**Kick-off: foldable camera quadcopter drone**

Hikers and travellers want aerial video from something that rides in a daypack. We will build a foldable camera quadcopter for them, 20,000 a year. The works cost should stay under €200, battery included.

**Carrying.** Folded, with propellers on, it must fit a bag 240 x 190 x 120 mm inside. The user opens and folds it by hand, without tools. Someone in a hurry will pull an arm against its stop with 50 N at the motor; nothing may break.

**Flying.** Take-off mass is 600 g. It hovers for 25 minutes on a charge, and full thrust is at least 1.8 times the weight. It must survive a 10 g landing. Flights are in dry weather, 0 to 40 °C. It must watch the space ahead and hold its place over the ground.

**Filming.** 4K video. The camera tilts from straight down to 30 degrees above the horizon. The picture stays steady while the craft rolls 30 degrees or swings 25 degrees either way, and rotor vibration must not reach it.

**Handling.** The battery comes out with one hand. Its housing must be UL 94 V-0. Users will replace propellers themselves, so a propeller must not fit a motor that turns the wrong way. A USB-C plug with a 12.35 x 6.5 mm body and a microSD card (11 x 15 x 1 mm) must go in without opening the craft.

**Our shop.** We make small moulded and cast consumer goods. Every slide in a mould adds cost and upkeep, so large moulds should do without where they can. Assembly is by hand at benches, with screwdrivers and soldering irons.

# The design

**What 25 minutes asks for**

I start with a mass estimate of 690 g, or 6.8 N. Each rotor then carries 1.7 N. On a 178 mm disc that takes 9 W of ideal power, 36 W for four. With an overall efficiency of about 0.47 and 6 W for electronics, hover draws some 82 W. Three 3,500 mAh lithium polymer cells hold 11.1 V x 3.5 Ah = 39 Wh. Using 89% of that gives 25 minutes.

Two alternatives lose. Propellers of 150 mm would fold smaller, but ideal power rises as the diameter falls, so hover takes about 97 W and lasts 21 minutes. Dropping one 57 g cell leaves about 633 g, still over target, and only 19 minutes. I keep three cells, which leaves the craft 90 g too heavy.

The disc size sets the motor positions. Front and rear motors on one side stand 186 mm apart, which leaves 8 mm between discs.

**Getting four arms into the bag**

Open, the craft is over 420 mm wide across the rear discs, so the arms must fold along the body. In plan the folded front and rear arms cross, so they need different heights.

Upright rear hinges set lower would do it, but they would sit about 25 mm above the floor, below the belly. Instead the rear hinge axes lean 14 degrees. The rear motor travels a 144 mm chord as it folds, and drops 144 x sin 14° = 35 mm on the way, under the front arm. The front arms turn 98 degrees aft and the rear arms 100 degrees forward.

That drop would push a fixed rear leg some 35 mm through the floor. The rear legs therefore fold under their arms first, on a 2 mm pin, and latch when down. The front legs stay fixed and carry the antennas.

**One hinge for all four corners**

Cost decides this one. All four hinges share one post, cam and spring, so two moulds serve 80,000 hinges a year. Post and cam are metal injection moulded in stainless 420 and hardened; milling the flange, lug and ridge from bar would cost machine time on every post.

A 62 N spring presses the cam on a 40 degree ridge. With friction of 0.1 the detent is 62 N x tan 46° x 4.5 mm = 0.29 N m, easy by hand. The same spring has to keep the arm from tilting: 62 N on the clip's 5.5 mm rim holds 0.34 N m. Full thrust on the longer rear arm gives 3.6 N x 94 mm = 0.34 N m, less about 0.03 for the weight of the motor and propeller. But the clip's opening lies on the very side that takes this load, and there the rim reaches only 5.1 mm. Thrust also takes some 3 N off the clip, which leaves 59 N x 5.1 mm = 0.30 N m against 0.31. The spring must be stronger, and the hinge then needs a test.

A lug on the post ends the travel. A 50 N pull gives 4.7 N m at a rear arm, about 700 N on the lug and 65 MPa on the notch in the plastic. Three hollow dowels take the torque into the frame, so the screws only clamp.

The motor wires run through the post's 4 mm bore in a nylon sleeve. They twist as the arm folds and are never dragged round a corner.

**Arms that don't twist**

A 10 g landing puts 17 N on each of four legs, and friction can add 10 N sideways. Some 70 mm below the arm, that twists it with 0.7 N m. An open channel is easy to mould and wire, but soft in torsion. Bonding a cover into it makes a closed box roughly fifty times stiffer.

Arms and covers are moulded in PA6-GF30. Carbon tube would be lighter, but needs separate end fittings and bonding jigs. The front hinge socket lies along the mould's opening direction. The rear one leans, so it is milled after moulding.

**Frame and skin**

One PA6-GF30 frame carries hinges, boards, battery socket and camera. Its two decks, 79.5 and 63 mm above the floor, are joined by a bulkhead, and it moulds without slides; the leaning dowel holes for the hinges are drilled. Letting the shells carry the arms would save a part, but every repair would then disturb the hinges. The PC-ABS shells cover it. The upper one also catches the battery's latches, and the belly carries two struts. They need slides only for windows, latch notches, the USB and card openings and the power button.

**Rotors**

Each outrunner drives its propeller directly. At 10,000 rpm a rotor gives 3.6 N for 0.045 N m. At 1,100 rpm per volt that torque takes 5.2 A plus idling current, against a 6 A rating, and 9.1 V of the pack's 11.1 V. Two 3 x 8 x 3 mm bearings carry the 3 mm shaft. Bases and caps are turned aluminium; the can is steel, to close the magnetic circuit.

Blades swing free on shoulder rivets between a moulded hub and mount. The drive pegs stand at 4.4 mm radius for one direction of rotation and 5.5 mm for the other. They reach 3 mm into the motor's cap, while the 5 mm propeller screw grips only 2.4 mm of thread. A wrong propeller stands on its pegs and so keeps its screw 3 - 2.4 = 0.6 mm off the thread. With pegs 2.4 mm deep and a 6 mm screw it would still catch 1 mm, and could come off in flight.

**A steady picture**

Three direct-drive motors turn the camera. To reach 300 degrees/s in 0.05 s:

- Yaw needs at most 4.1 mN m, even if all 63 g stood 25 mm off the axis; the motor gives 5.
- Roll needs about 1.9 mN m for 45 g at 20 mm; its motor gives 5.
- Pitch needs about 0.5 mN m for 30 g at 13 mm; its motor gives 4.

The gimbal hangs on four silicone balls of 0.9 N/mm each. With 63 g it bounces at 38 Hz, about a third of the rotors' hover frequency. Its brackets and camera housing are die-cast A380, thin and stiff.

**Battery, boards and wiring**

The pack slides out aft. Two buttons 63 mm apart release its latches, so thumb and finger press and pull together. Case and floor are welded PC-ABS V0. At full thrust the craft draws about 23 A; cells allow 28 A, the plug 25 A, and the fuse is 30 A. Plug and cells could thus overheat with the fuse intact, while a smaller fuse could blow in flight. The speed controller is therefore set to hold the total draw to 25 A; that this still allows full thrust has to be tested.

The speed controller sits in the rear belly, fed by two heavy leads from the battery socket. The main board is ahead of it, with a cast heat sink and a 25 mm fan. Cells, motor windings, cameras, receiver, fan and bearings are bought.

**Assembly and service**

Motors and arms are built as units, with wires laid in the open channel before the cover is bonded. The arms go on the frame first, then boards, fan, gimbal and sensors, top shell, belly, propellers and battery. To replace an arm, the shells come off, the board that covers its hinge screws is unscrewed and lowered, its three hinge screws are removed and its coloured wires are unsoldered; a front arm's antenna is unplugged too.

**Check against the brief**

- Mass 600 g: missed, about 690 g estimated. The battery, at about 200 g, is the largest share. Leaving out a cell doesn't cure it either, so the buyer has to say whether 690 g will do before the moulds are ordered.
- 25 minutes: to be tested. The calculation just reaches it, with nothing spare for cold cells.
- Thrust 1.8 times weight: 4 x 3.6 / 6.8 = 2.1 on a fresh pack. Near empty only about 0.8 V is left to drive current; to be tested.
- Bag: about 210 x 167 x 104 mm folded, estimated; to be measured. Rear arms clear the front legs by well under 1 mm, so the tolerances of arms, hinges and legs have to be added up, and the gap widened if they exceed it.
- Folding without tools: met. Nothing is unscrewed, and the detent takes about 0.29 N m / 88 mm = 3.3 N at the motor. Rear legs and rear arms must go first.
- 50 N at a stop, and the 10 g landing: to be tested.
- Camera travel: met on each axis alone, 110 degrees down for the 90 asked, 35 up for 30, 35 in roll for 30 and 30 in yaw for 25 each way; combined end positions to be tested. 4K: met by the bought module. Vibration: to be tested.
- Sensing: two forward cameras and a downward module are fitted; performance to be tested.
- 0 to 40 °C: cooling to be tested. The motors are open, which dry weather allows.
- Handed propellers: a wrong one stands 3 mm proud on its pegs, and its screw ends 0.6 mm short of the thread; to be tested with users.
- One-hand battery: buttons and grip are placed for it; the pull to be tested.
- V-0 housing: a V-0 grade is chosen; its rating at the 1 mm wall to be tested.
- USB-C: the 13.4 x 7.5 mm opening leaves 0.5 mm clear all round the plug, even at square corners, and board and shell can shift 0.1 + 0.15 = 0.25 mm on their screws. An opening of 12.6 x 7 mm would leave only about 0.12 mm at each end, and some plugs wouldn't go in. The fit is to be tested. microSD: the 13 x 5 mm opening passes the card; pushing it home with a fingernail is to be tested.
- €200: not costed; parts, moulds and labour have to be added up before release. The shared hinge, moulded arms and slide-free frame serve it.
- Bench assembly: missed with screwdrivers and soldering irons alone. The battery case is welded, bearings and shafts are pressed, blade rivets set and arm covers bonded. The buyer has to say whether the shop adds the equipment or has these units made outside.
- Hinge spring: missed, 0.30 N m against 0.31 at full thrust; open until a stronger one is chosen.
- Known trade-offs: soldered motor wires, and arm covers that cannot be reopened.

design.py (build123d, millimetres) builds the pieces and their assembly, and ends with product, the parts list, where each made piece names the folder of its shop programs. Its other words: bodies: what moves as one, the first standing still; joins: how the copies of a body hold; joints: a tree, each at 0 in the pose drawn; stops: copies that meet at the end of a range; followers: pushed along until they touch; springs: their two ends; cables: drawn only; order: each copy with the way it comes from, and how far; show: about six seconds of the product at work; limbs: a latch, tab or flap that bends as part of its piece; yearly: how many are made in a year; spec: the ratings, loads, sizes and flows of such a product; drives: what moves each axis; tools: tool points with their payload; balances: it walks, flies, swims or balances. Part 1 of 3:

FILE: design.py
"""Folding camera quadcopter. The nose points to -y and the craft's left side is +x."""
import math
from functools import cache

from build123d import *


SIDES = (1, -1)                     # left, right
DRAFT, SHUT_OFF = 1, 3.5            # on walls, and where a mould's halves shut on each other
ROOT_FILLET = 0.3                   # at ribs and bosses; walls meet in a radius of half their thickness
GLUE_GAP = 0.04                     # on the diameter of a bonded seat
PILOT, CLEAR, BOSS, WELL = 1.6, 2.3, 4.2, 4.3      # for 2 mm thread-forming screws

# Body skin. Plans are (x, y, corner radius) for the left half, at the seam
WALL, BELLY_WALL, SKIN_DRAFT, EDGE_R = 1.2, 1.1, 2.5, 3
SEAM_Z, FLANK_X, TAIL_Y = 63, 31.5, 88
HEAD_PLAN = [(0, -119.8, 120), (23.4, -118.4, 9), (35.6, -110.8, 8), (38.6, -86, 140), (39.4, -35, 7), (FLANK_X, -27, 5), (FLANK_X, TAIL_Y, 8)]
BELLY_FRONT_Y = -68
BELLY_PLAN = [(29.2, BELLY_FRONT_Y, 3.5), (FLANK_X, -20, 300), (FLANK_X, TAIL_Y, 8)]
BELLY_FRONT_Z, BELLY_SLOPE, BELLY_KNEE_Y, BELLY_TAIL_Z = 37, 4, 52, 34
SILL_Z = BELLY_FRONT_Z + 2.8        # of the mouth behind the gimbal
# Roof: (y, height at the roof seam, fall of the shoulder), and across it (x, rise, share of the fall)
ROOF = [(-126, 90.8, 4.5), (-98, 94.8, 8), (-68, 96.8, 10.5), (-36, 97.2, 11), (-4, 96.3, 11), (28, 94.3, 10.5), (60, 90.8, 9), (94, 86.4, 7)]
ROOF_SEAM_X, ROOF_SEAM_YS = 23, (-108, -70, -30, 10, 45, 72)
ROOF_SECTION = [(0, 1.4, 0), (10, 1.2, 0), (18, 0.7, 0), (ROOF_SEAM_X, 0, 0), (28, 0, 0.18), (33, 0, 0.46), (38, 0, 0.9), (43, 0, 1.5)]
# Lower edge of the top shell (y, z), with the opening that the front arm swings in
RIM = [(-130, 74), (-108, 74), (-66.5, 66), (-64.6, 79.4), (-20, 79.4), (-16, SEAM_Z), (100, SEAM_Z)]
ARCH = [(-24.5, 72), (-17.5, 80.4), (17.5, 80.4), (24.5, 72)]
EYE_AT, EYE_TURN, EYE_D, EYE_GLASS, EYE_WALL = (29, -113.9, 83.6), 32, 10, 0.7, 2
EYE_SEAT = -0.85
SHOULDER_AT, SHOULDER_SIZE, SHOULDER_H, SHOULDER_R = (28, 54), (20, 23), 6.8, 4.5
BUTTON_X, BUTTON_Y, BUTTON_Z, BUTTON_D = 31.5, 58, 77, 9.4
SPLIT_Y = 79                        # top shell to battery
FIN_Y, FIN_T, FIN_X, FIN_TOP = 80.6, 1.4, 37, 80      # sloping fins behind the shoulders, which the battery is drawn out by

# Frame and what it carries
DECK_T, NOSE_DECK_Z, BULKHEAD_Y, CHEEK_X, CHEEK_Z = 1.2, 79.5, -38, 19.4, 55
NOSE_DECK = [(20.4, -115.8, 3), (32.6, -108, 4), (34.6, -84, 20), (34.6, -66, 3), (CHEEK_X, -62, 0), (CHEEK_X, BULKHEAD_Y - 1.4, 0)]
BATTERY_DECK = [(CHEEK_X - 0.4, BULKHEAD_Y - 0.2, 0), (23.4, -34, 0), (23.4, -22, 0), (30, -14, 2), (30, 84.5, 7)]
WIRE_HOLE, TAIL_BOSS_Z = (25, 35), 57
SEAT_W, BEAM_T, BEAM_H = 16.6, 1.4, 8.4      # hinge seats, and the cross beams that tie them
BODY_SCREWS = [(s * 25.3, y) for y in (-9, 26) for s in SIDES]
NOSE_SCREWS = [(s * 27.5, -74) for s in SIDES]
TAIL_SCREWS = [(s * 16, 79.5) for s in SIDES]
BOARD_Z, BOARD_T = 52.2, 1.2        # the boards hang with their parts downward
MAIN_Y, MAIN_SIZE, MAIN_HOLES = -18, (42, 64), [(s * 17, y) for y in (-14, 29) for s in SIDES]
USB_Y, USB_TONGUE, USB_OPENING = 21, (28.6, 13), (13.4, 7.5)      # USB Type-C plug body 12.35 x 6.5, and 0.5 clear all round
CARD_Y, CARD_TONGUE, CARD_OPENING = 19.5, (26.6, 13.8), (13, 5)      # microSD card 11 x 15 x 1, and room for a fingernail
CHIP_Y, CHIP_W, CHIP_H, PAD_T, PAD_GAP = 7, 14, 1.2, 1, 0.8
SINK_GAP, SINK_T, FIN_H = 4, 1.1, 4
FAN_W, FAN_T, FAN_PITCH = 25, 6, 20
FAN_SCREWS = [(s * FAN_PITCH / 2, CHIP_Y + FAN_PITCH / 2) for s in SIDES]
ESC_Y, ESC_SIZE, ESC_HOLES = 46, (42, 56), [(s * 8, y) for y in (-24, 24) for s in SIDES]
PHASE_X, PHASE_PITCH, CHANNEL_Y, INLET = 19, 8.2, 13.2, (3, -24.5)
PLUS_SIDE = -1                      # the side of the craft on which plug, lead and speed controller all carry the pack's plus
# Sockets on the main board: the middle of the mouth, and the way that it faces
SOCKETS = {"gimbal": (-9.4, -32, 270), "camera": (11, -32, 270), "left eye": (-21, -5.4, 180), "right eye": (21, -5.4, 0), "battery": (21, 3.3, 0),
           "button": (-10.8, 32, 90), "controller": (-1.5, 32, 90), "downward": (9.4, 32, 90), "left antenna": (-18, -20.5, 180), "right antenna": (18, -20.5, 0)}
UPRIGHT_SOCKETS = {"receiver": (-17.4, 6.2), "fan": (17.4, 9.4)}
GPS_Y, GPS_Z, GPS_HOLES = -70, 85, [(s * 11.5, y) for y in (-9.5, 9.5) for s in SIDES]
EYE_SCREW, EYE_EAR_Z = 11.8, 84.4
SOCKET_SCREWS, SOCKET_TOP, PLUG_Z, PLUG_NOSE = [(s * 2.8, -49) for s in SIDES], 77.3, 74.3, 5
DOWN_Y, DOWN_Z, DOWN_HOLES, DOWN_EYES = 22, 37.5, [(-9, -11), (9, -11), (0, 20)], (-11, 0, 11)
POWER_Z, POWER_D = 47, 7

# Battery, three cells in series
BATTERY_X, BATTERY_Z, BATTERY_TOP, BATTERY_FRONT_Y, CASE_WALL = 21.5, 63.2, 86.6, -37.5, 1
CELL_SIZE, CELL_Y, CELL_Z = (39.6, 104, 6.6), 26.5, BATTERY_Z + CASE_WALL + 0.05
BMS_Y, BMS_SIZE = -33.6, (39.4, 19.6)
PLUG_BLADES, CELL_TAPS = range(-7, 8, 2), [(16.5, 6.7), (-16.5, 3.4), (16.5, -3.4), (-16.5, -6.7)]
LEAF_X, LEAF_T, LEAF_H, LEAF_PLAY, LATCH_TURN = 30.6, 2, 11, 0.4, 3.5      # about 4 N on each button frees the pack
CATCH_X, CATCH_Y, CATCH_DEPTH, HOOK_H, HOOK_RAMP = 28.2, 50.4, 1.2, 7, 25
FLOOR_TOP, DIRECTOR_H = BATTERY_Z + CASE_WALL, 0.3

# Arm hinge, along its axis from the knuckle's top face
FOLD, REAR_FOLD = 98, 100           # the pods then lie near the flanks, and the rear arms cross under the front arms and inside their legs
FLANGE_GAP, FLANGE_T, FLANGE_R, FLANGE_NECK, FLANGE_HALF, FLANGE_TAIL = 0.2, 2, 5.7, 4.3, 6.5, 21.6
HINGE_SCREWS = [(-15, 4.3), (-15, -4.3), (-19.4, 0)]
PAD_FLOOR, DOWEL_D, DOWEL_HOLE, WASHER_T = 3, 3.4, 3.5, 0.3      # the screws go into hollow dowels of the flange, which take the torque at the stops
COLLAR_D, COLLAR_Z, POST_D, POST_BORE, POST_END = 11, -2, 6, 4, -15.2
LUG_HALF, LUG_R, LUG_Z = 10, 7.8, -4.8
RIDGE_H, RIDGE_W, RIDGE_R, RAMP = 0.9, 0.6, 4.5, 40
OVERRUN = 5                         # the grooves lie this far past the stops, so that the cam presses the arm on them
REAR_OVERRUN = FOLD + OVERRUN - REAR_FOLD      # what the same cam leaves past a rear arm's folded stop
CAM_D, CAM_T, KEY_W, KEY_R, KEY_H, KEY_ANGLES = 9.3, 2, 2.4, 6.2, 3.6, (-10, -170)
CAM_LIFT, REAR_CAM_LIFT = (round(RIDGE_R * math.sin(math.radians(angle)) * math.tan(math.radians(RAMP)), 2) for angle in (OVERRUN, REAR_OVERRUN))
CAM_Z = COLLAR_Z - 0.1 - CAM_LIFT
JOURNAL_D, SOCKET_D, POST_HOLE, NOTCH_R, NOTCH_Z = COLLAR_D + 0.1, CAM_D + 0.1, POST_D + 0.1, 12.5, LUG_Z - 0.2
KEYWAY_W, KEYWAY_R, KEYWAY_Z = KEY_W + 0.1, 0.75, CAM_Z - KEY_H - RIDGE_H
# 62 N: on greased ramps a detent of about 0.3 N m; on the rim of the clip it holds the arm square against 0.34 N m, where full thrust gives 0.31
SPRING_D, SPRING_WIRE, SPRING_FITTED, SPRING_FREE, SPRING_COILS = 9, 1.2, 6.8, 9.6, 2
SEAT_Z = CAM_Z - CAM_T - SPRING_FITTED
KNUCKLE_END = SEAT_Z - 2
CLIP_GROOVE, CLIP_D, CLIP_T, CLIP_Z = 5, 11, 0.7, KNUCKLE_END - WASHER_T      # DIN 6799 5

# Arms
ARM_WALL, POD_R, POD_H = 1.3, 14.5, 11
FRONT_PIVOT, FRONT_LENGTH, FRONT_SWEEP, FRONT_CANT = (29.5, -50, 78.8), 88, -28.5, 4      # canted so that the front discs clear the roof
REAR_PIVOT, REAR_LENGTH, REAR_SWEEP, REAR_LEAN, REAR_RISE = (39, 50, 60), 94, 26, 14, 6
REAR_SHIFT = 2                      # the knuckle stands this far off the top of its leaning axis
ARMS = {
    "front": dict(length=FRONT_LENGTH, knuckle=8, root=7.4, tip=5.9, blend=24, way=1, fold=FOLD, lift=CAM_LIFT, pod=0, elbow=-17.6,
                  top=[(-25, 0), (125, 0)], bottom=[(-25, -20.5), (8, -20.5), (24, -14.8), (68, -POD_H), (125, -POD_H)]),
    "rear": dict(length=REAR_LENGTH, knuckle=9, root=7.8, tip=6.2, blend=2.5, way=-1, fold=REAR_FOLD, lift=REAR_CAM_LIFT, pod=REAR_RISE, elbow=-18,
                 top=[(-25, 1.5), (14, 1.5), (76, REAR_RISE), (125, REAR_RISE)],
                 bottom=[(-25, -21), (8, -21), (24, -12.6), (76, REAR_RISE - POD_H), (125, REAR_RISE - POD_H)]),
}
COVER_SCREWS, COVER_CUP, LEG_WALL = (32, 62), 3, 1
COVER_TOP, LIP_TOP, LIP_T, BOND_LINE = 0.9, 2, 0.8, 0.15      # the cover's floor and its bonded lip, from the arm's underside
FOOT_RECESS, FOOT_T, LEG_SCREW_Y = 0.8, 1.8, 9.7
LEDGE_R, LEDGES = 10.6, (0, 45, -45, 140, -140)      # ribs in the pod that a leg bears on
# Supports: top of the axis, lean, length, and rows (depth, inboard, outboard, width)
FRONT_LEG = dict(x=5.4, lean=-6, length=63.6, flare=[(-1.5, 9.4, 7.4, 12), (1.5, 7.5, 7, 10.6), (5, 6, 6.5, 9.6), (10, 5.7, 5.7, 9.2)], foot=(3.3, 6.2))
REAR_LEG = dict(x=0.5, lean=-3, length=55.8, flare=[(-1, 11.4, 8.8, 12.2), (2.5, 9, 6.8, 10.6), (6, 6.2, 5.4, 9.3), (10, 4.8, 4.8, 8.6)], foot=(3.1, 6), folds=True)
# The rear legs fold under their arms, so that the folded craft stands level on its front legs and struts; from the top of the leg's axis
KNEE, KNEE_R, KNEE_W, EAR_T, PIN_D, PIN_HOLE, LEG_FOLD = (-8, 0, -3.1), 2.4, 4, 2.1, 2, 1.95, 88
CLICK_X, CLICK_T, CLICK_W, CLICK_ROOT, CLICK_Z, CLICK_BARB, CLICK_TURN = 5, 1.35, 4, -12, 2.15, 0.8, 4.5      # the latch that locks a leg down
STRUT = dict(x=0, lean=48, length=44.5, flare=[(-5, 4.3, 4.3, 7.8)], foot=(3.1, 6))
STRUT_AT, STRUT_TURN, STRUT_PAD, STRUT_SCREWS = (24.4, -39, 33.6), -39, 2.6, [(-9.6, 3.8), (-9.6, -3.8)]
COMPASS_DEPTHS, COMPASS_WIRE = (24, 36), (-2.4, 0)      # in the left strut, far from the battery's leads

# Motor 2206, 1100 rpm/V, from the pod's top face
BASE_D, BASE_T, TUBE_D, TUBE_TOP, SPIGOT_Z = 22, 3, 10, 11.3, -1.2
MOTOR_SCREWS = [(8 * math.cos(math.radians(a)), 8 * math.sin(math.radians(a))) for a in (0, 120, 240)]
LEAD_AT, LEAD_HOLE, BASE_HOLE, BASE_HOLE_R = (-8.4, 0), 3.4, 4, 8.2
SHAFT_D, SHAFT_ENDS, BEARING_D, BEARING_W, BALL_D = 3, (-3.5, 16.4), 8, 3, 1.5      # the shaft is pressed down to the floor of the cap's bore
STATOR_D, STATOR_H, STATOR_Z = 22, 6, 4.8
CAN_D, CAN_BORE, CAN_Z, CAN_TOP = 28, 26.2, 1.7, 14
MAGNET_BORE, MAGNET_TOP = 26.6, STATOR_Z + STATOR_H + 0.5
CAP_D, CAP_Z, CAP_TOP, VENT_D, VENT_R = 26.8, 13, 16.2, 4.6, 8.8
PEG_D, BASE_BORE, CAP_BORE_TOP, CAP_LEAD, CAN_EDGE = 2.2, 6.8, SHAFT_ENDS[1], 0.2, 0.4
PEGS = {1: (4.4, 90), -1: (5.5, 30)}      # radius and angle of the drive pegs by hand, so that a propeller fits only its own motors
WAVE_H, WAVE_FREE = 0.4, 0.6        # a wave washer under the lower bearing preloads the pair; it is drawn at its free height
GROOVE_D, GROOVE_W, GROOVE_Z = 2.3, 0.7, SPIGOT_Z - WAVE_H - 0.6      # DIN 6799 2.3, and the flank that it bears on

# Propeller, 3.6 N at 10,000 rpm; all four are 178 mm across, so that the discs clear each other
HUB_Z, MOUNT_T, ROOT_T, HUB_TOP, HUB_SIZE = 19.8, 1.2, 1.8, 26, (22.6, 12)
PIVOT_R, RIVET_D, RIVET_TAIL, RIVET_Z, PROP_SCREW_Z = 6.5, 2.5, 1.8, 24.2, 23.4
BLADE_Z, ROOT_R, CONING = HUB_Z + MOUNT_T + 1, 3.3, 2
# Blade rows: from the pivot, leading edge, trailing edge, pitch, thickness
BLADE = [(6.4, 2.7, 2.7, 0, 1.8), (9, 3.3, 3.9, 7, 1.9), (12.5, 4.9, 7.2, 15, 2), (17, 6.6, 11.6, 18.5, 2), (22, 7.5, 14.2, 19.5, 1.9), (29, 7.4, 14, 19, 1.8),
         (40, 6.6, 12.2, 17, 1.6), (52, 5.6, 10, 15, 1.4), (64, 4.6, 7.8, 13.5, 1.25), (74, 3.7, 6, 12, 1.1), (79, 3.2, 4.4, 11.5, 1), (82.5, 2.2, 0.6, 11, 0.95)]
AEROFOIL = [(0, 0.52, 0), (0.12, 0.86, 0.016), (0.35, 1, 0.03), (0.68, 0.7, 0.022), (1, 0, 0)]      # from the round nose to the tail: share, fullness, camber
BLADE_LEAST, BLADE_TAIL, BLADE_EDGE = 0.85, 1.1, 0.3      # the section keeps the least wall that fills, and tapers to its edge over the tail
# Rotors as they stand: arm, side, hand (1 turns anticlockwise from above), heading, fold of each blade
ROTORS = {"left front": ("front", 1, -1, 24, (-14, 28)), "right front": ("front", -1, 1, -37, (0, 0)),
          "left rear": ("rear", 1, 1, -44, (0, 0)), "right rear": ("rear", -1, -1, 52, (0, 0))}

# Gimbal, from the point where its three axes meet
GIMBAL_AT = (0, -99.5, 51)
YAW_END, ROLL_END, PITCH_ENDS = 30, 35, (-110, 35)      # hard stops, which the gimbal also finds its zero on
CAMERA_X, CAMERA_R, CAMERA_FRONT, CAMERA_WALL = 16.2, 13, 15, 1.3
HOOD_SIZE, WINDOW_SIZE, WINDOW_R, WINDOW_T = (30.8, 23.4), (27, 19), 4.5, 0.6
CAMERA_SCREWS = [(9.6, 6.4), (-9.6, -6.4)]
CUP_X, CUP_DEPTH, CUP_WEB, CUP_TAIL, CAP_H = 16.6, 6.2, 1.4, 20, 4.6
GIMBAL_MOTOR_D, GIMBAL_MOTOR_L, STUB_D = 18, 7.5, 4
GIMBAL_SCREWS = [(6.5 * math.cos(math.radians(a)), 6.5 * math.sin(math.radians(a))) for a in (0, 120, 240)]
BRIDGE_Y, BRIDGE_T, TAIL_SCREWS_AT = 18, 2.2, [(16.6, 3), (16.6, -3)]
YAW_Z, YAW_T, YAW_CORNER = 25.3, 2.2, 9.9
CAMERA_TAP, LUG_TAP = 4.8, 4.3      # depths of the M1.6 threads
SEAT_X, STUB_BORE, STUB_SEAT, TRUNNION_MOUTH = 13.6, 2.5, STUB_D + GLUE_GAP, 0.25
STUB_FLAT, CAMERA_GRIP, IDLER_D, IDLER_W, IDLER_SEAT = 1.6, 3, 7, 2.5, 7.02
CAP_PEGS, CUP_WIRE, CUP_SLEEVE_D = [(-3, 8.5), (-3, -8.5)], (14.7, 0), 3
SHAFT_BORE, SLEEVE_D, ARM_WIRE = 3.2, 3.8, (15, 6)      # the ways of the harness
STOP_R, STOP_L, STOP_HOLE, STOP_LUG, BRIDGE_WELL = 10.6, 12, 1.98, 2, 1
GYRO_SIZE = (12, 11)
PLATE_Z, PLATE_T = YAW_Z + GIMBAL_MOTOR_L, 1
# Balls of 40 Shore A, 0.9 N/mm each: the gimbal bounces at under 40 Hz, and the rotors turn at 107 Hz and more
ISOLATORS, ISOLATOR_NECK, BALL_R, BALL_WALL = [(s * x, y) for x, y in ((8.5, -11.7), (18.5, 10.5)) for s in SIDES], 5.6, 4.5, 0.5
ISOLATOR_H = GIMBAL_AT[2] + PLATE_Z - NOSE_DECK_Z


def tan(angle):
    return math.tan(math.radians(angle))


def polar(radius, angle):
    return radius * math.cos(math.radians(angle)), radius * math.sin(math.radians(angle))


def peg(d, z0, z1, at=(0, 0), draft=DRAFT):
    """A round boss or hole, d across at z0, that narrows toward z1."""
    plane, height = Plane((*at, z0), x_dir=(1, 0, 0), z_dir=(0, 0, z1 - z0)), abs(z1 - z0)
    return Solid.make_cone(d / 2, d / 2 - height * tan(draft), height, plane) if draft else Solid.make_cylinder(d / 2, height, plane)


def rounded(xs, ys, z, radius=0):
    """A rectangle at height z."""
    with BuildSketch(Plane.XY.offset(z)) as sketch:
        with Locations((sum(xs) / 2, sum(ys) / 2)):
            size = abs(xs[1] - xs[0]), abs(ys[1] - ys[0])
            RectangleRounded(*size, radius) if radius else Rectangle(*size)
    return sketch.sketch.face()


def block(xs, ys, z0, z1, radius=0, draft=DRAFT):
    """A rib, pad or pocket of that size at z0, that narrows toward z1."""
    (x0, x1), (y0, y1), d = sorted(xs), sorted(ys), abs(z1 - z0) * tan(draft)
    ends = rounded((x0, x1), (y0, y1), z0, radius), rounded((x0 + d, x1 - d), (y0 + d, y1 - d), z1, radius and radius - d)
    return Solid.make_loft([end.outer_wire() for end in ends], ruled=True)


def both(size):
    return -size / 2, size / 2


def turned(profile):
    """A solid about z from (radius, z) corners."""
    with BuildPart() as part:
        with BuildSketch(Plane.XZ):
            with BuildLine():
                Polyline(profile, close=True)
            make_face()
        revolve(axis=Axis.Z)
    return part.part


def under(line, radius=0, lift=0, plane=Plane.YZ, reach=60):
    """All that lies under a line of (along, z) corners, right across."""
    points = [(a, z + lift) for a, z in line]
    with BuildPart() as part:
        with BuildSketch(plane):
            with BuildLine():
                FilletPolyline(points, radius=radius) if radius and len(points) > 2 else Polyline(points)
                Polyline(points[-1], (points[-1][0], -80), (points[0][0], -80), points[0])
            make_face()
        extrude(amount=reach, both=True)
    return part.part


def plan(half, inset, z, extra=()):
    """A symmetric outline at height z, moved inward; the sides between the two corners in extra move further."""
    corners = half + [(-x, y, r) for x, y, r in half[::-1] if x]
    count, sides = len(corners), []
    for a, b in zip(corners, corners[1:] + corners[:1]):
        way = Vector(b[0] - a[0], b[1] - a[1]).normalized()
        thick = {(abs(a[0]), a[1]), (abs(b[0]), b[1])} == {c[:2] for c in extra}
        sides.append((Vector(a[0], a[1]) + Vector(-way.Y, way.X) * (inset + thick * (EYE_WALL - WALL)), way))
    points, radii = [], []
    for k in range(count):
        (p, u), (q, v) = sides[k - 1], sides[k]
        turn = u.cross(v).Z
        points.append(p + u * ((q - p).cross(v).Z / turn))
        radii.append(max(corners[k][2] - math.copysign(1, turn) * inset, 0.5))
    with BuildSketch(Plane.XY.offset(z)) as sketch:
        with BuildLine():
            Polyline(points, close=True)
        make_face()
        for point, radius in zip(points, radii):
            if radius > 0.5:
                fillet(sketch.vertices().sort_by_distance(point)[0], radius)
    return sketch.sketch.face()


def drafted(face, z, draft=DRAFT):
    """A flat outline drawn to height z, narrowing as it goes."""
    way = Vector(0, 0, z - face.center().Z)
    return Solid.extrude_taper(face if face.normal_at().dot(way) > 0 else -face, way, draft)


def slab(place, z0, z1, size=300):
    """All between two heights of a tilted frame."""
    return place * block(both(size), both(size), z0, z1, draft=0)


def inside_corners(shape, room=0):
    """The sharp inside edges of a solid; with room, only those whose two faces reach that far."""
    met, corners = {}, ShapeList()
    for face in shape.faces():
        for edge in face.edges():
            other = met.setdefault(edge, face)
            if other is not face:
                middle, along = edge @ 0.5, edge % 0.5
                ways = face.normal_at(middle).cross(along), along.cross(other.normal_at(middle))
                if ways[0].dot(other.normal_at(middle)) > 0.5 and (not room or all(f.distance_to(middle + w * room) < room / 10 for f, w in zip((face, other), ways))):
                    corners.append(edge)
    return corners


def roots(shape, ribs):
    """The inside edges along which those ribs and bosses stand on a solid."""
    return [edge for edge in inside_corners(shape) if ribs.distance_to(edge @ 0.5) < 0.01]


# Frames of the joints

def hinge_frame(arm, side):
    """z up the hinge's axis from the knuckle's top face, x outboard."""
    x, y, z = FRONT_PIVOT if arm == "front" else REAR_PIVOT
    if arm == "front":
        return Pos(side * x, y, z) * Rot(0, side * FRONT_CANT, 0) * Rot(0, 0, 90 - 90 * side)
    lean = 90 + side * (REAR_SWEEP - 90 - FOLD / 2 - 90)      # along the chord that the motor travels
    return Pos(side * x, y, z) * Rot(0, 0, lean) * Rot(0, REAR_LEAN, 0) * Rot(0, 0, 90 - 90 * side - lean)


def arm_frame(arm, side):
    """z parallel to the rotor from the middle of the knuckle, x toward the motor."""
    if arm == "front":
        return hinge_frame(arm, side) * Rot(0, 0, side * FRONT_SWEEP)
    x, y = polar(REAR_SHIFT, REAR_SWEEP + 90 - FOLD / 2)
    return Pos(side * (REAR_PIVOT[0] + x), REAR_PIVOT[1] + y, REAR_PIVOT[2]) * Rot(0, 0, 90 + side * (REAR_SWEEP - 90))


def cam_frame(arm, side):
    return hinge_frame(arm, side) * Rot(0, 0, 90 - side * ARMS[arm]["way"] * FOLD / 2)


def pod_frame(arm, side):
    return arm_frame(arm, side) * Pos(ARMS[arm]["length"], 0, ARMS[arm]["pod"])


def foot_frame(arm, side):
    return pod_frame(arm, side) * Pos(0, 0, FOOT_RECESS + FOOT_T - POD_H)


def strut_frame(side):
    return Pos(side * STRUT_AT[0], *STRUT_AT[1:]) * Rot(0, 0, 90 + side * (STRUT_TURN - 90))


def support_axis(support):
    return Pos(support["x"], 0, -FOOT_T) * Rot(0, -support["lean"], 0)


def knee_frame(side):
    """z along the pin that a rear leg folds on."""
    return foot_frame("rear", side) * support_axis(REAR_LEG) * KNEE_AXIS


def rotor_frame(name):
    arm, side, _, heading, _ = ROTORS[name]
    sweep = FRONT_SWEEP if arm == "front" else REAR_SWEEP
    return pod_frame(arm, side) * Rot(0, 0, heading - 90 - side * (sweep - 90))


def blade_frame(name, k):
    return rotor_frame(name) * Rot(0, 0, 180 * k) * Pos(PIVOT_R, 0, BLADE_Z) * Rot(0, 0, ROTORS[name][4][k])


def eye_frame(side):
    """z out through a vision window from its outer face, y up."""
    return Pos(side * EYE_AT[0], *EYE_AT[1:]) * Rot(0, 0, side * EYE_TURN) * Rot(90, 0, 0)


def eye_screw(side):
    point = (eye_frame(side) * Pos(0, 0, -EYE_SCREW)).position
    return point.X, point.Y


def button_frame(side):
    return Pos(0, BUTTON_Y, BUTTON_Z) * Rot(0, side * 90, 0)


def cup_frame(side):
    """z outboard from the rim of a side housing, x aft."""
    return GIMBAL * Plane((side * CUP_X, 0, 0), x_dir=(0, 1, 0), z_dir=(side, 0, 0)).location


def shifted(points, y):
    return [(a, b + y) for a, b in points]


KNEE_AXIS = Pos(*KNEE) * Rot(-90, 0, 0)
GIMBAL = Pos(*GIMBAL_AT)
CAMERA = GIMBAL * Rot(90, 0, 0)                                             # z forward, y up
ROLL = Plane((0, BRIDGE_Y, 0), x_dir=(0, 0, 1), z_dir=(0, 1, 0)).location      # z aft from the roll rotor's face, x up
YAW = Pos(0, 0, YAW_Z) * Rot(0, 0, 90)                                      # z up from the yaw rotor's face, x aft
MAIN, ESC = (Pos(0, y, BOARD_Z) * Rot(0, 180, 0) for y in (MAIN_Y, ESC_Y))
BMS = Pos(0, BMS_Y, PLUG_Z) * Rot(-90, 0, 0)
SINK = Pos(0, MAIN_Y, BOARD_Z - BOARD_T - SINK_GAP)
FAN, FAN_AT = SINK * Pos(0, 0, -SINK_T - FIN_H), (0, MAIN_Y + CHIP_Y)
USB = Plane((-USB_TONGUE[0], MAIN_Y + USB_Y, BOARD_Z - BOARD_T - 1.6), x_dir=(0, 1, 0), z_dir=(-1, 0, 0)).location
CARD = Plane((CARD_TONGUE[0], MAIN_Y + CARD_Y, BOARD_Z - BOARD_T - 0.8), x_dir=(0, 1, 0), z_dir=(1, 0, 0)).location
POWER = Pos(0, TAIL_Y - (SEAM_Z - POWER_Z) * tan(SKIN_DRAFT), POWER_Z) * Rot(-90 - SKIN_DRAFT, 0, 0)


# Body

def roof_line(row, inset):
    y, z, fall = row
    half = [Vector(x, y, z + rise - share * fall) for x, rise, share in ROOF_SECTION]
    points = [Vector(-p.X, y, p.Z) for p in half[:0:-1]] + half
    slopes = [(points[min(k + 1, len(points) - 1)] - points[max(k - 1, 0)]).normalized() for k in range(len(points))]
    return Edge.make_spline([p - Vector(0, 0, inset / s.X) for p, s in zip(points, slopes)], parameters=[p.X for p in points])


@cache
def roof(inset):
    sections = []
    for row in ROOF:
        line = roof_line(row, inset)
        a, b = line @ 0, line @ 1
        sections.append(Wire([line, *Wire.make_polygon([b, (b.X, b.Y, 40), (a.X, a.Y, 40), a], close=False).edges()]))
    return Solid.make_loft(sections)


@cache
def head_skin(inset=0):
    """The upper body, or the room in it."""
    drop = 6 + inset
    with BuildPart() as part:
        add(drafted(plan(HEAD_PLAN, inset - drop * tan(SKIN_DRAFT), SEAM_Z - drop, HEAD_PLAN[1:3] if inset >= WALL else ()), 104, SKIN_DRAFT))
        add(roof(inset), mode=Mode.INTERSECT)
        fillet(part.faces().sort_by(Axis.Z)[-1].edges(), EDGE_R - inset)
    return part.part


@cache
def shoulder(side, inset=0):
    """The blister over a rear hinge."""
    with BuildPart() as part:
        for z in (SEAM_Z - 2 - inset, SEAM_Z + SHOULDER_H - inset):
            with BuildSketch(Plane.XY.offset(z)):
                with Locations((side * SHOULDER_AT[0], SHOULDER_AT[1])):
                    Ellipse(*(r - inset - (z - SEAM_Z) * tan(5) for r in SHOULDER_SIZE), rotation=90 + 90 * side)
        loft(ruled=True)
        fillet(part.faces().sort_by(Axis.Z)[-1].edges(), SHOULDER_R - inset)
    return part.part


def roof_seam(side):
    """A fine V groove along the roof that runs out at both ends."""
    x, sections = side * ROOF_SEAM_X, []
    for y in ROOF_SEAM_YS:
        z = max(p.Z for p, _ in roof(0).find_intersection_points(Axis((x, y, 0), (0, 0, 1))))
        z += 0.15 if y in (ROOF_SEAM_YS[0], ROOF_SEAM_YS[-1]) else -0.3
        sections.append(Wire.make_polygon([(x, y, z), (x + 1.2, y, z + 1.2), (x - 1.2, y, z + 1.2)]))
    return Solid.make_loft(sections)


@cache
def shell_openings():
    """What is cut from the top shell from below: rim, arm openings and gimbal arch."""
    with BuildPart() as part:
        add(under(RIM, (20, 1.5, 3, 3, 1.5)))
        add(Pos(0, -125, 0) * under(ARCH, 12, plane=Plane.XZ, reach=16))
    return part.part


def behind(y, lean=DRAFT):
    return slab(Pos(0, y, SEAM_Z) * Rot(-90 - lean, 0, 0), 0, 60)


def eye_opening(side):
    """Seat of a vision window, bevelled so that it draws straight forward."""
    bevel = -EYE_TURN - 1.5
    return eye_frame(side) * (peg(EYE_D + 0.1, EYE_SEAT, 0.6, draft=bevel) + peg(EYE_D - 4.2, -EYE_WALL - 0.6, EYE_SEAT, draft=bevel))


def latch_outline(side, x, play, end):
    """A battery latch seen from the side: round about its button, and straight aft."""
    r = LEAF_H / 2 + play
    with BuildSketch(Plane.YZ.offset(side * x)) as sketch:
        with Locations((BUTTON_Y, BUTTON_Z)):
            Circle(r)
            Rectangle(end - BUTTON_Y, 2 * r, align=(Align.MIN, Align.CENTER))
    return sketch.sketch.face()


def latch_notch(side):
    """Open aft, so that the fingers that press the buttons also draw the battery out."""
    ends = latch_outline(side, FLANK_X - 2.6, LEAF_PLAY, SPLIT_Y + 3), latch_outline(side, FLANK_X + 2, LEAF_PLAY + 0.08, SPLIT_Y + 3)
    return Solid.make_loft([end.outer_wire() for end in ends], ruled=True)


def make_top_shell():
    with BuildPart() as inside:                    # bosses and ribs
        for x, y in BODY_SCREWS:
            add(peg(4, SEAM_Z, 100, (x, y), -0.5))
            add(block((x, math.copysign(34, x)), (y - 0.45, y + 0.45), SEAM_Z + 3, 100, draft=-0.5))
        for at in NOSE_SCREWS:
            add(peg(4, NOSE_DECK_Z, 100, at, -0.5))
        for side in SIDES:                         # these hold the battery down
            add([block((side * 13, side * 13.9), ys, BATTERY_TOP + 0.3, 100, draft=-0.5) for ys in ((-32, -16), (34, SPLIT_Y - 4))])
        add(head_skin(WALL / 2), mode=Mode.INTERSECT)
    with BuildPart() as part:
        add([head_skin(), *(shoulder(side) for side in SIDES)])
        add([head_skin(WALL), *(shoulder(side, WALL) for side in SIDES)], mode=Mode.SUBTRACT)
        add([shell_openings(), behind(SPLIT_Y)], mode=Mode.SUBTRACT)
        add(inside.part)
        fillet(roots(part.part, inside.part), ROOT_FILLET)
        for side in SIDES:                         # a latch hooks in front of this
            add(block((side * CATCH_X, side * 34), (CATCH_Y, CATCH_Y + 0.9), BUTTON_Z - HOOK_H / 2 - 1, 100, draft=-0.5) & head_skin(WALL / 2))
        add([peg(PILOT + 0.1, SEAM_Z, SEAM_Z + 12, at, 0.5) for at in BODY_SCREWS], mode=Mode.SUBTRACT)
        add([peg(PILOT + 0.1, NOSE_DECK_Z, NOSE_DECK_Z + 10, at, 0.5) for at in NOSE_SCREWS], mode=Mode.SUBTRACT)
        for side in SIDES:
            add([eye_opening(side), latch_notch(side), roof_seam(side)], mode=Mode.SUBTRACT)
    return part.part


def belly_z(y):
    return BELLY_FRONT_Z - (y - BELLY_FRONT_Y) * tan(BELLY_SLOPE)


@cache
def belly_skin(inset=0):
    """The lower body, or the room in it."""
    rise = 2 + inset
    floor = [(-80, belly_z(-80)), (BELLY_KNEE_Y, belly_z(BELLY_KNEE_Y)), (TAIL_Y + 4, BELLY_TAIL_Z)]
    with BuildPart() as part:
        add(drafted(plan(BELLY_PLAN, inset - rise * tan(SKIN_DRAFT), SEAM_Z + rise), 20, SKIN_DRAFT))
        add(under(floor, 120 - inset, inset), mode=Mode.SUBTRACT)
        underside = [f for f in part.faces() if f.normal_at().Z < -0.9]
        fillet([e for f in underside for e in f.edges() if sum(e in g.edges() for g in underside) == 1], EDGE_R - 0.6 - inset)
    return part.part


@cache
def belly_openings():
    """What is cut from the belly shell from above: the seam, room for the knuckles, and the mouth behind the gimbal."""
    rim = [(-80, SEAM_Z), (-62.5, SEAM_Z), (-61, 56.6), (-34, 56.6), (-24, SEAM_Z), (35, SEAM_Z), (36.5, 37.5), (62.5, 37.5), (64, SEAM_Z), (100, SEAM_Z)]
    with BuildPart() as part:
        add(block(both(110), (-79, 99), 30, 70, draft=0))
        add(under(rim, (0.6, 1.5, 3, 1, 0.6, 6, 6, 0.6)), mode=Mode.SUBTRACT)
        add(block(both(48.6), (BELLY_FRONT_Y - 4, BELLY_FRONT_Y + 2.6), SILL_Z, 70, draft=-DRAFT))
    return part.part


def strut_screws():
    return [tuple((strut_frame(side) * Pos(x, y)).position)[:2] for side in SIDES for x, y in STRUT_SCREWS]


def belly_screw_holes():
    """Wells and pilots that open downward."""
    tops = [(at, SEAM_Z - DECK_T) for at in BODY_SCREWS] + [(at, TAIL_BOSS_Z) for at in TAIL_SCREWS]
    return [peg(WELL - 0.2, z - 1.4, 24, at, -0.5) + peg(CLEAR, z - 2, z + 1, at, 0) for at, z in tops] + \
        [peg(PILOT + 0.05, STRUT_AT[2], STRUT_AT[2] + 5, at, 0.5) for at in strut_screws()]


def power_opening(length=2):
    return POWER * peg(POWER_D, -1.8, length, draft=-SKIN_DRAFT - DRAFT)


def make_belly_shell():
    top = SEAM_Z - DECK_T
    with BuildPart() as inside:                    # pillars and bosses
        for x, y in BODY_SCREWS:
            add(peg(6.2, top, 24, (x, y), -0.5))
            add(block((x, math.copysign(34, x)), (y - 2.3, y + 2.3), top - 0.4, 24, draft=-0.5))
        for x, y in TAIL_SCREWS:
            add(peg(6.2, TAIL_BOSS_Z, 24, (x, y), -0.5))
            add(block((x - 0.55, x + 0.55), (y, TAIL_Y + 2), TAIL_BOSS_Z - 2, 24, draft=-0.5))
        add([block((x - 0.5, x + 0.5), (y + 2.6, 66), 36.4, 24, draft=-0.5) for x, y in BODY_SCREWS[2:]])      # these bridge the openings for the rear arms
        add([peg(4, STRUT_AT[2] + 6, 24, at, -DRAFT) for at in strut_screws()])
        add([peg(4, DOWN_Z, 24, at, -DRAFT) for at in shifted(DOWN_HOLES, DOWN_Y)])
        add(peg(FAN_W - 0.8, FAN.position.Z - FAN_T - 0.4, 24, FAN_AT, -DRAFT) - peg(FAN_W - 2.8, FAN.position.Z - FAN_T - 0.4, 24, FAN_AT))      # duct up to the fan
        add(belly_skin(BELLY_WALL / 2), mode=Mode.INTERSECT)
    with BuildPart() as part:
        add(belly_skin())
        for side in SIDES:                         # level pads for the struts
            add(strut_frame(side) * block((-12.6, 3), both(12.6), STRUT_PAD, 0, 3, 3))
        add(belly_skin(BELLY_WALL), mode=Mode.SUBTRACT)
        add(belly_openings(), mode=Mode.SUBTRACT)
        add(inside.part)
        fillet(roots(part.part, inside.part), ROOT_FILLET)
        add(belly_screw_holes(), mode=Mode.SUBTRACT)
        add([peg(PILOT + 0.05, DOWN_Z, DOWN_Z - 5, at, 0.5) for at in shifted(DOWN_HOLES, DOWN_Y)], mode=Mode.SUBTRACT)
        add([peg(7, 27, 34, (0, DOWN_Y + y), 0) for y in DOWN_EYES], mode=Mode.SUBTRACT)      # downward sensor windows
        add([block((x - 0.9, x + 0.9), (54, 72), 25, 36, 0.8, 0) for x in range(-16, 17, 4)], mode=Mode.SUBTRACT)      # air outlets
        add([block((x - 1.4, x + 1.4), (FAN_AT[1] - half, FAN_AT[1] + half), 25, 36, 1.2, 0) for x, half in ((-8, 5.5), (-4, 9.2), (0, 10.4), (4, 9.2), (8, 5.5))], mode=Mode.SUBTRACT)      # fan inlet
        add([usb_opening(), card_opening(), power_opening(), compass_way()], mode=Mode.SUBTRACT)
    return part.part


def usb_opening(length=4):
    return USB * block(both(USB_OPENING[0]), both(USB_OPENING[1]), 0, length, 0.5, -DRAFT)


def card_opening(length=5):
    return CARD * block(both(CARD_OPENING[0]), both(CARD_OPENING[1]), 1, length, 2, -DRAFT)


def compass_way():
    return strut_frame(1) * peg(3.2, -1, 5, COMPASS_WIRE, -DRAFT)


def upright(arm, side):
    """Over a hinge, level, x outboard."""
    return Pos(hinge_frame(arm, side).position.X, hinge_frame(arm, side).position.Y) * Rot(0, 0, 90 - 90 * side)


def hinge_pocket(arm, side, down=0):
    """The room over a hinge flange's seat."""
    room = upright(arm, side) * block((-FLANGE_TAIL - 0.1, 12), both(2 * FLANGE_HALF + 0.4), 50, 90, 1.5, -SHUT_OFF) if arm == "rear" else \
        upright(arm, side) * block((-FLANGE_TAIL - 0.3, 12), both(2 * FLANGE_HALF + 0.4), 74, 90, 2, -0.5)
    return room & slab(hinge_frame(arm, side), FLANGE_GAP - down, 20)


def dowel_holes(arm, side):
    return [hinge_frame(arm, side) * peg(DOWEL_HOLE, FLANGE_GAP + 0.5, FLANGE_GAP - PAD_FLOOR - 0.2, at, 0) for at in HINGE_SCREWS]


def over_washers(arm, side):
    """All above the face that a hinge's screws bear on."""
    return slab(hinge_frame(arm, side), FLANGE_GAP - PAD_FLOOR, 20)


def cross_beam(y, way):
    return y + way * SEAT_W / 2, y + way * (SEAT_W / 2 - BEAM_T)


def deck_rail(side, ys):
    """Carries a cheek on under the battery deck."""
    return block((side * (CHEEK_X - 1.9), side * (CHEEK_X - 0.5)), ys, SEAM_Z - DECK_T + 0.5, CHEEK_Z, draft=0.5)


def nose_deck():
    """Over the gimbal, with the grille and cheeks under it, and the seats of the front hinges."""
    z, rear = NOSE_DECK_Z - DECK_T, NOSE_DECK[-1][1]
    with BuildPart() as part:
        add(drafted(plan(NOSE_DECK, 0, z), NOSE_DECK_Z))
        add(block(both(2 * CHEEK_X - 2), cross_beam(FRONT_PIVOT[1] + 0.3, 1), z + 0.7, NOSE_DECK_Z + BEAM_H, draft=0.5))
        fillet(inside_corners(part.part, DECK_T / 2).filter_by_position(Axis.Z, NOSE_DECK_Z - 0.1, NOSE_DECK_Z + 0.1), DECK_T / 2)
        add(block(both(48), (BELLY_FRONT_Y + 0.3, BELLY_FRONT_Y + 2.1), z + 0.5, BELLY_FRONT_Z + 3, draft=0.5))      # grille
        for side in SIDES:
            add(block((side * (CHEEK_X - 1.4), side * CHEEK_X), (BELLY_FRONT_Y + 1, rear), z + 0.5, CHEEK_Z, draft=0.5))
            add(upright("front", side) * block((-FLANGE_TAIL - 1.8, -10.6), both(SEAT_W + 0.2), NOSE_DECK_Z + 2.4, z - BEAM_H, 2, -0.5) & over_washers("front", side))
        add(block(both(2 * CHEEK_X - 1.4), cross_beam(FRONT_PIVOT[1] - 0.6, -1), z + 0.5, z - BEAM_H, draft=0.5))
        add(block(both(13), (SOCKET_SCREWS[0][1] - 2.7, rear - 0.2), z + 0.5, SOCKET_TOP))
        fillet([e for e in inside_corners(part.part, DECK_T) if e.center().Z < z + 0.1 and e.center().Y < SOCKET_SCREWS[0][1] or e.center().Z < SOCKET_TOP], DECK_T / 2)
    return part.part


def battery_deck():
    """With its keel and rails, the walls of the rear arms' recesses, and the seats of their hinges."""
    z = SEAM_Z - DECK_T
    with BuildPart() as part:
        add(drafted(plan(BATTERY_DECK, 0, SEAM_Z), z))
        add(block((-0.65, 0.65), (-34, 76), z + 0.5, z - 6, draft=0.5))
        add([block(both(57), cross_beam(REAR_PIVOT[1], way), z + 0.5, z - BEAM_H, draft=0.5) for way in SIDES])
        for side in SIDES:
            add(block((side * 21.5, side * 30), (REAR_PIVOT[1], 60), 45, z) - over_washers("rear", side), mode=Mode.SUBTRACT)      # the way in of the rear screw
            add(block((side * 27.8, side * 29.2), (32, 66), z + 0.5, 37, draft=0.5))
            add(upright("rear", side) * block((-FLANGE_TAIL - 1.8, -10.5), both(SEAT_W - BEAM_T), z + 0.5, z - BEAM_H + 0.8, draft=0.5) & over_washers("rear", side))
            add(deck_rail(side, (BULKHEAD_Y + 1.5, 11)) - under([(-9, CHEEK_Z - 0.2), (12, z - 2)]))
        fillet([e for e in inside_corners(part.part, DECK_T / 2) if e.center().Z < z + 0.1], DECK_T / 2)
    return part.part

def make_frame():
    """The two decks and the bulkhead between them."""
    nose_z, deck_z = NOSE_DECK_Z - DECK_T, SEAM_Z - DECK_T
    with BuildPart() as ribs:
        for side in SIDES:
            for ys in ((-33, 22), (62, 76)):       # battery rails
                add(block((side * (BATTERY_X + 0.3), side * (BATTERY_X + 1.4)), ys, SEAM_Z - 0.5, SEAM_Z + 4))
            add(peg(BOSS + 0.2, nose_z + 0.5, EYE_EAR_Z, eye_screw(side)))
            add(eye_frame(side) * Rot(-90, 0, 0) * Pos(0, 0, -EYE_AT[2]) * block((side * 4.2, side * 5.2), (5.5, 9), nose_z + 0.5, NOSE_DECK_Z + 2.5))
            add(block((side * 31, side * 32), (-98, -69), nose_z + 0.5, NOSE_DECK_Z + 3))
        add([peg(BOSS + 0.2, nose_z + 0.5, GPS_Z, at) for at in shifted(GPS_HOLES, GPS_Y)])
        add([peg(BOSS + 0.2, nose_z + 0.5, NOSE_DECK_Z + 4, at) for at in SOCKET_SCREWS])
        add([peg(BOSS + 0.2, deck_z + 0.5, BOARD_Z, at) for at in shifted(ESC_HOLES, ESC_Y)])
        add([peg(BOSS + 0.2, deck_z + 0.5, TAIL_BOSS_Z, at) for at in TAIL_SCREWS])
    with BuildPart() as part:
        add([nose_deck(), battery_deck()])
        for side in SIDES:
            loft([rounded((side * 11.2, side * (CHEEK_X - 0.6)), (BULKHEAD_Y - 1.6, BULKHEAD_Y + 0.1), deck_z - 0.6),      # bulkhead
                  rounded((side * 10.8, side * (CHEEK_X - 0.2)), (BULKHEAD_Y - 2.8, BULKHEAD_Y - 1.3), nose_z + 0.7)], ruled=True)
            add(block((side * (CHEEK_X - 2.2), side * (CHEEK_X - 0.7)), (BULKHEAD_Y - 4.4, BULKHEAD_Y - 1.35), nose_z + 0.5, CHEEK_Z, draft=0.5))      # ties cheek and rail
            add(deck_rail(side, (BULKHEAD_Y - 4, BULKHEAD_Y + 3)))
        add(ribs.part)
        fillet(roots(part.part, ribs.part), ROOT_FILLET)
        add([peg(BOSS + 0.2, deck_z + 0.5, BOARD_Z, at) for at in shifted(MAIN_HOLES, MAIN_Y)])      # these stand in the rails
        add([block((side * 28.9, side * 29.9), (0, 36), SEAM_Z - 0.5, SEAM_Z + 2.2) for side in SIDES])      # these locate the top shell, and stiffen the deck's edge ahead of the rear arms
        add([hinge_pocket(arm, side) for arm in ARMS for side in SIDES], mode=Mode.SUBTRACT)
        add([hole for arm in ARMS for side in SIDES for hole in dowel_holes(arm, side)], mode=Mode.SUBTRACT)
        add([peg(PILOT + 0.1, EYE_EAR_Z, nose_z, eye_screw(side), 0.5) for side in SIDES], mode=Mode.SUBTRACT)
        add([peg(PILOT + 0.1, GPS_Z, NOSE_DECK_Z - 0.2, at, 0.5) for at in shifted(GPS_HOLES, GPS_Y)], mode=Mode.SUBTRACT)
        add([peg(PILOT + 0.1, SOCKET_TOP, NOSE_DECK_Z + 4, at, 0.5) for at in SOCKET_SCREWS], mode=Mode.SUBTRACT)
        add([peg(PILOT + 0.1, BOARD_Z, deck_z, at, 0.5) for at in shifted(MAIN_HOLES, MAIN_Y) + shifted(ESC_HOLES, ESC_Y)], mode=Mode.SUBTRACT)
        add([peg(PILOT + 0.1, TAIL_BOSS_Z, SEAM_Z, at, 0.5) for at in TAIL_SCREWS], mode=Mode.SUBTRACT)
        add([peg(CLEAR, deck_z - 1, SEAM_Z + 1, at, 0) for at in BODY_SCREWS], mode=Mode.SUBTRACT)
        add([peg(CLEAR, nose_z - 1, NOSE_DECK_Z + 1, at, 0) for at in NOSE_SCREWS], mode=Mode.SUBTRACT)
        add([peg(ISOLATOR_NECK, nose_z - 1, NOSE_DECK_Z + 1, at, 0) for at in shifted(ISOLATORS, GIMBAL_AT[1])], mode=Mode.SUBTRACT)
        add(peg(GIMBAL_MOTOR_D + 3, nose_z - 1, NOSE_DECK_Z + 1, GIMBAL_AT[:2], 0), mode=Mode.SUBTRACT)
        add(Pos(*GIMBAL_AT[:2]) * sector(STOP_R + 2.6, 76 - YAW_END, 104 + YAW_END, nose_z - 1, NOSE_DECK_Z + 1), mode=Mode.SUBTRACT)      # the yaw stop pin swings here
        add([block(both(12), ys, nose_z - 1, NOSE_DECK_Z + 1, 1.5, 0) for ys in ((-65.4, -59.2), (-57.2, -52.6))], mode=Mode.SUBTRACT)      # cable ways
        add([peg(4.4, deck_z - 1, SEAM_Z + 1, (side * WIRE_HOLE[0], WIRE_HOLE[1]), 0) for side in SIDES], mode=Mode.SUBTRACT)
        add([block((side * 3, side * 14), ys, deck_z - 1, SEAM_Z + 1, 3, 0) for side in SIDES for ys in ((-26, 3), (28, 39), (45.5, 54.5))], mode=Mode.SUBTRACT)
        add([block((side * 11.5, side * 20.5), (60, 75), deck_z - 1, SEAM_Z + 1, 3, 0) for side in SIDES], mode=Mode.SUBTRACT)
        for x in range(-15, 16, 5):                # air slots
            add(block((x - 1.5, x + 1.5), (BELLY_FRONT_Y - 1, BELLY_FRONT_Y + 3), 62, 39, draft=-0.5), mode=Mode.SUBTRACT)
    return part.part


def battery_box(inset):
    with BuildPart() as part:
        add(block(both(2 * (BATTERY_X - inset)), (BATTERY_FRONT_Y + inset, SPLIT_Y + 3 + inset), BATTERY_Z - 1 - inset, BATTERY_TOP - inset, 2 - inset, 0.5))
        fillet(part.faces().sort_by(Axis.Z)[-1].edges(), 1.5 * CASE_WALL - inset)
    return part.part


@cache
def battery_body(inset=0):
    """The box that slides in, and the tail that completes the body."""
    with BuildPart() as part:
        add(head_skin(inset))
        add(behind(SPLIT_Y + 0.2 + 1.3 * inset), mode=Mode.INTERSECT)
        add(battery_box(inset))
        fillet(inside_corners(part.part), CASE_WALL / 2 + inset)
    return part.part


def under_latch(side):
    """The room under a latch, in which the mould's core rises; it leans on the three sides where it shuts on the cavity."""
    face, ends = SPLIT_Y + 0.2 + (BUTTON_Z - SEAM_Z) * tan(DRAFT), []
    for z in (BUTTON_Z, BATTERY_Z - 1):
        out, aft = ((BUTTON_Z - z) * tan(angle) for angle in (SHUT_OFF, 0.5))
        flank = FLANK_X - (z - SEAM_Z) * tan(SKIN_DRAFT)
        corners = [(25 - out, 41 - out), (BUTTON_X + 1 + out, 41 - out), (BUTTON_X + 1 + out, BUTTON_Y + LEAF_H + aft), (flank, face + aft), (25 - out, face + aft)]
        ends.append(Wire.make_polygon([(side * x, y, z) for x, y in corners]))
    return Solid.make_loft(ends, ruled=True)


def latch(side):
    """A leaf in the flank's skin with its round button, and a hook that reaches in under the top shell."""
    inner, shank, barb = LEAF_X - LEAF_T, CATCH_X - 0.3, CATCH_X + CATCH_DEPTH
    tip = CATCH_Y - 0.8 - (CATCH_DEPTH + 0.7) / tan(HOOK_RAMP)
    hook = [(inner + 0.6, BUTTON_Y + 1), (inner + 0.6, BUTTON_Y - 4), (shank, BUTTON_Y - 5.4), (shank, CATCH_Y - 0.15), (barb, CATCH_Y - 0.15), (barb, CATCH_Y - 0.8),
            (shank - 0.4, tip), (shank - 1.6, tip), (shank - 1.6, BUTTON_Y - 4.6), (inner, BUTTON_Y + 1)]
    parted = lambda x: block((side * inner, side * x), (40, 90), BUTTON_Z, BUTTON_Z + 7, draft=0.6) + block((side * inner, side * x), (40, 90), BUTTON_Z, BUTTON_Z - 7, draft=0.6)
    r = BUTTON_D / 2
    with BuildPart() as part:
        extrude(latch_outline(side, inner - 1, 0, SPLIT_Y + 1), amount=LEAF_T + 2, dir=(side, 0, 0))
        add(parted(LEAF_X), mode=Mode.INTERSECT)
        add(button_frame(side) * turned([(0, LEAF_X - 0.5), (r, LEAF_X - 0.5), (r, BUTTON_X - 0.4), (r - 0.6, BUTTON_X + 0.2), (0, BUTTON_X + 0.2)]) & parted(BUTTON_X))
        with BuildSketch(Plane.XY.offset(BUTTON_Z)):
            Polygon(*[(side * x, y) for x, y in hook[::-side]], align=None)
        extrude(amount=HOOK_H / 2, both=True, taper=DRAFT)
    return part.part


def make_battery_case():
    with BuildPart() as guides:                    # for the board
        for side in SIDES:
            for y in (BMS_Y - 1.3, BMS_Y + BOARD_T + 0.3):
                add(block((side * 18.6, side * (BATTERY_X - 0.6)), (y, y + 1), FLOOR_TOP + 1.5, BATTERY_TOP - 0.5, draft=-0.55))
        add(battery_box(CASE_WALL / 2), mode=Mode.INTERSECT)
    with BuildPart() as part:
        add(battery_body())
        add([under_latch(side) for side in SIDES], mode=Mode.SUBTRACT)
        for side in SIDES:
            add(latch(side))
            loft([rounded((side * (FLANK_X - 2), side * x), (FIN_Y + d, FIN_Y + FIN_T - d), z) for x, d, z in ((FIN_X, 0, FLOOR_TOP), (FLANK_X - 1.2, 0.15, FIN_TOP))], ruled=True)
        add(battery_body(CASE_WALL), mode=Mode.SUBTRACT)
        add(block(both(90), (-50, 100), FLOOR_TOP, 40, draft=0), mode=Mode.SUBTRACT)
        fillet(roots(part.part, battery_body(CASE_WALL)), CASE_WALL / 2)
        add(guides.part)
        fillet(roots(part.part, guides.part), ROOT_FILLET)
        add(plug_notch(), mode=Mode.SUBTRACT)
    return part.part


def plug_notch():
    return block(both(16.6), (BATTERY_FRONT_Y - 1, BATTERY_FRONT_Y + 2), PLUG_Z + 2.3, BATTERY_Z - 1, draft=-SHUT_OFF)


def energy_directors():
    """Ridges on the floor, under the middle of the case's rim."""
    strip, rim = lambda middle: (middle - 0.25, middle + 0.25), CASE_WALL / 2
    half = [(strip(BATTERY_X - rim), (BMS_Y + 8, SPLIT_Y)), ((9.5, BATTERY_X - 2), strip(BATTERY_FRONT_Y + rim)),
            ((BATTERY_X + 1, FLANK_X - 3), strip(SPLIT_Y + 0.5 + rim)), ((0.5, FLANK_X - 12), strip(TAIL_Y - rim))]
    return [block([side * x for x in xs], ys, FLOOR_TOP, FLOOR_TOP + DIRECTOR_H, draft=30) for side in SIDES for xs, ys in half]


def make_battery_floor():
    """The case's rim stands on its ridges, which the weld melts into it."""
    with BuildPart() as part:
        add(battery_body())
        add(block(both(90), (-50, 100), BATTERY_Z, FLOOR_TOP, draft=0), mode=Mode.INTERSECT)
        add(energy_directors())
        loft([rounded(both(width), (BATTERY_FRONT_Y + 0.05 + d, BATTERY_FRONT_Y + 1.3 - d), z) for width, d, z in ((17.8, 0, FLOOR_TOP - 0.2), (16.8, 0.14, PLUG_Z - 2.3))], ruled=True)
        for side in SIDES:
            inside = BATTERY_X - CASE_WALL - 0.1
            for xs, ys in (((inside - 0.9, inside), (-30.4, -26.4)), ((20, 23), (TAIL_Y - 2.1, TAIL_Y - 1.2)), ((FLANK_X - 2.4, FLANK_X - 1.5), (SPLIT_Y + 1.7, SPLIT_Y + 3.4))):
                add(block([side * x for x in xs], ys, FLOOR_TOP - 0.2, FLOOR_TOP + 1.4))      # these locate the case
            add(block((side * 13, side * 19), (BMS_Y - 1, BMS_Y + BOARD_T + 1), FLOOR_TOP - 0.2, FLOOR_TOP + 1))      # the board stands in these while the cells' tabs are soldered
        add(block(both(40), (BMS_Y - 0.03, BMS_Y + BOARD_T + 0.03), PLUG_Z - BMS_SIZE[1] / 2, FLOOR_TOP + 2, draft=0), mode=Mode.SUBTRACT)
    return part.part


def make_heat_sink():
    """z toward the main board from the plate's face."""
    (x, front), (_, rear), web = MAIN_HOLES[0], MAIN_HOLES[-1], FAN_W / 2
    half = [(8, CHIP_Y - web), (8, front - 3), (x + 3, front - 3), (x + 3, front + 3), (web, front + 3), (web, rear - 3), (x + 3, rear - 3), (x + 3, rear + 3), (8, rear + 3), (8, CHIP_Y + web)]
    with BuildPart() as part:
        with BuildSketch() as sketch:
            Polygon(*half, *[(-a, b) for a, b in half[::-1]], align=None)
            fillet(sketch.vertices(), 2)
        extrude(amount=-SINK_T, taper=3)
        for side in SIDES:
            add([block((side * a - 0.8, side * a + 0.8), (CHIP_Y - web + 0.5, CHIP_Y + web - 0.5), 0.5 - SINK_T, -SINK_T - FIN_H, 0.7, 3) for a in (2, 6, 10)])
        add([peg(4.6, 0.5 - SINK_T, -SINK_T - FIN_H, at, 3) for at in FAN_SCREWS])
        add(block(both(CHIP_W), (CHIP_Y - CHIP_W / 2, CHIP_Y + CHIP_W / 2), 0, SINK_GAP - CHIP_H - PAD_GAP, 1.5, 3))
        add([peg(5.4, 0, SINK_GAP, at, 3) for at in MAIN_HOLES])
        add([peg(2.5, -SINK_T, SINK_GAP, at, -2) for at in MAIN_HOLES], mode=Mode.SUBTRACT)
        add([peg(2, 0, -SINK_T - FIN_H, at, 0) for at in FAN_SCREWS], mode=Mode.SUBTRACT)      # M2
    return part.part


def board(size, holes, radius=2, tongues=()):
    with BuildPart() as part:
        with BuildSketch() as sketch:
            Rectangle(*size)
            for side, y, tongue in tongues:
                with Locations((side * tongue[0] / 2, y)):
                    Rectangle(*tongue)
            fillet(sketch.vertices(), radius)
            if holes:
                with Locations(*holes):
                    Circle(1.1, mode=Mode.SUBTRACT)
        extrude(amount=BOARD_T)
    return part.part


def make_main_board():
    return board(MAIN_SIZE, MAIN_HOLES, 1, [(1, USB_Y, USB_TONGUE), (-1, CARD_Y, CARD_TONGUE)])


def make_speed_controller():
    return board(ESC_SIZE, ESC_HOLES)


def make_battery_board():
    return board(BMS_SIZE, [], 1)


def make_gyro_board():
    return board(GYRO_SIZE, [], 1)


# Arms and hinges

@cache
def arm_walls(arm, inset=0):
    """Knuckle, beam and pod in plan, drafted upward."""
    size = ARMS[arm]
    length, root, tip = size["length"], size["root"] - inset, size["tip"] - inset
    with BuildSketch(Plane.XY.offset(-23)) as sketch:
        Circle(size["knuckle"] - inset)
        with Locations((length, 0)):
            Circle(POD_R - inset)
        Polygon((0, -root), (length, -tip), (length, tip), (0, root), align=None)
        fillet(sketch.vertices().filter_by_position(Axis.X, length / 2, length), size["blend"] + inset)
        fillet(sketch.vertices().filter_by_position(Axis.X, 0.5, size["knuckle"]), 12 + inset)
    return drafted(sketch.sketch.face(), 10, 0.6)


def arm_below(arm, line, lift=0):
    return under(ARMS[arm][line], 40 if line == "top" else 14, lift, Plane.XZ, 30)


def arm_bottom(arm, x):
    line = ARMS[arm]["bottom"]
    return next(z0 + (z1 - z0) * (x - x0) / (x1 - x0) for (x0, z0), (x1, z1) in zip(line, line[1:]) if x <= x1)


def in_arm(arm, frame):
    return arm_frame(arm, 1).inverse() * frame(arm, 1)


def sector(radius, start, end, z0, z1, draft=0):
    with BuildPart() as part:
        with BuildSketch(Plane.XY.offset(z0)):
            with BuildLine():
                Polyline(polar(radius, start), (0, 0), polar(radius, end))
                CenterArc((0, 0), radius, start, end - start)
            make_face()
        extrude(amount=z1 - z0, taper=draft)
    return part.part


def notch_ends(arm):
    half = ARMS[arm]["fold"] / 2
    middle = 180 - ARMS[arm]["way"] * half
    return middle - half - LUG_HALF, middle + half + LUG_HALF
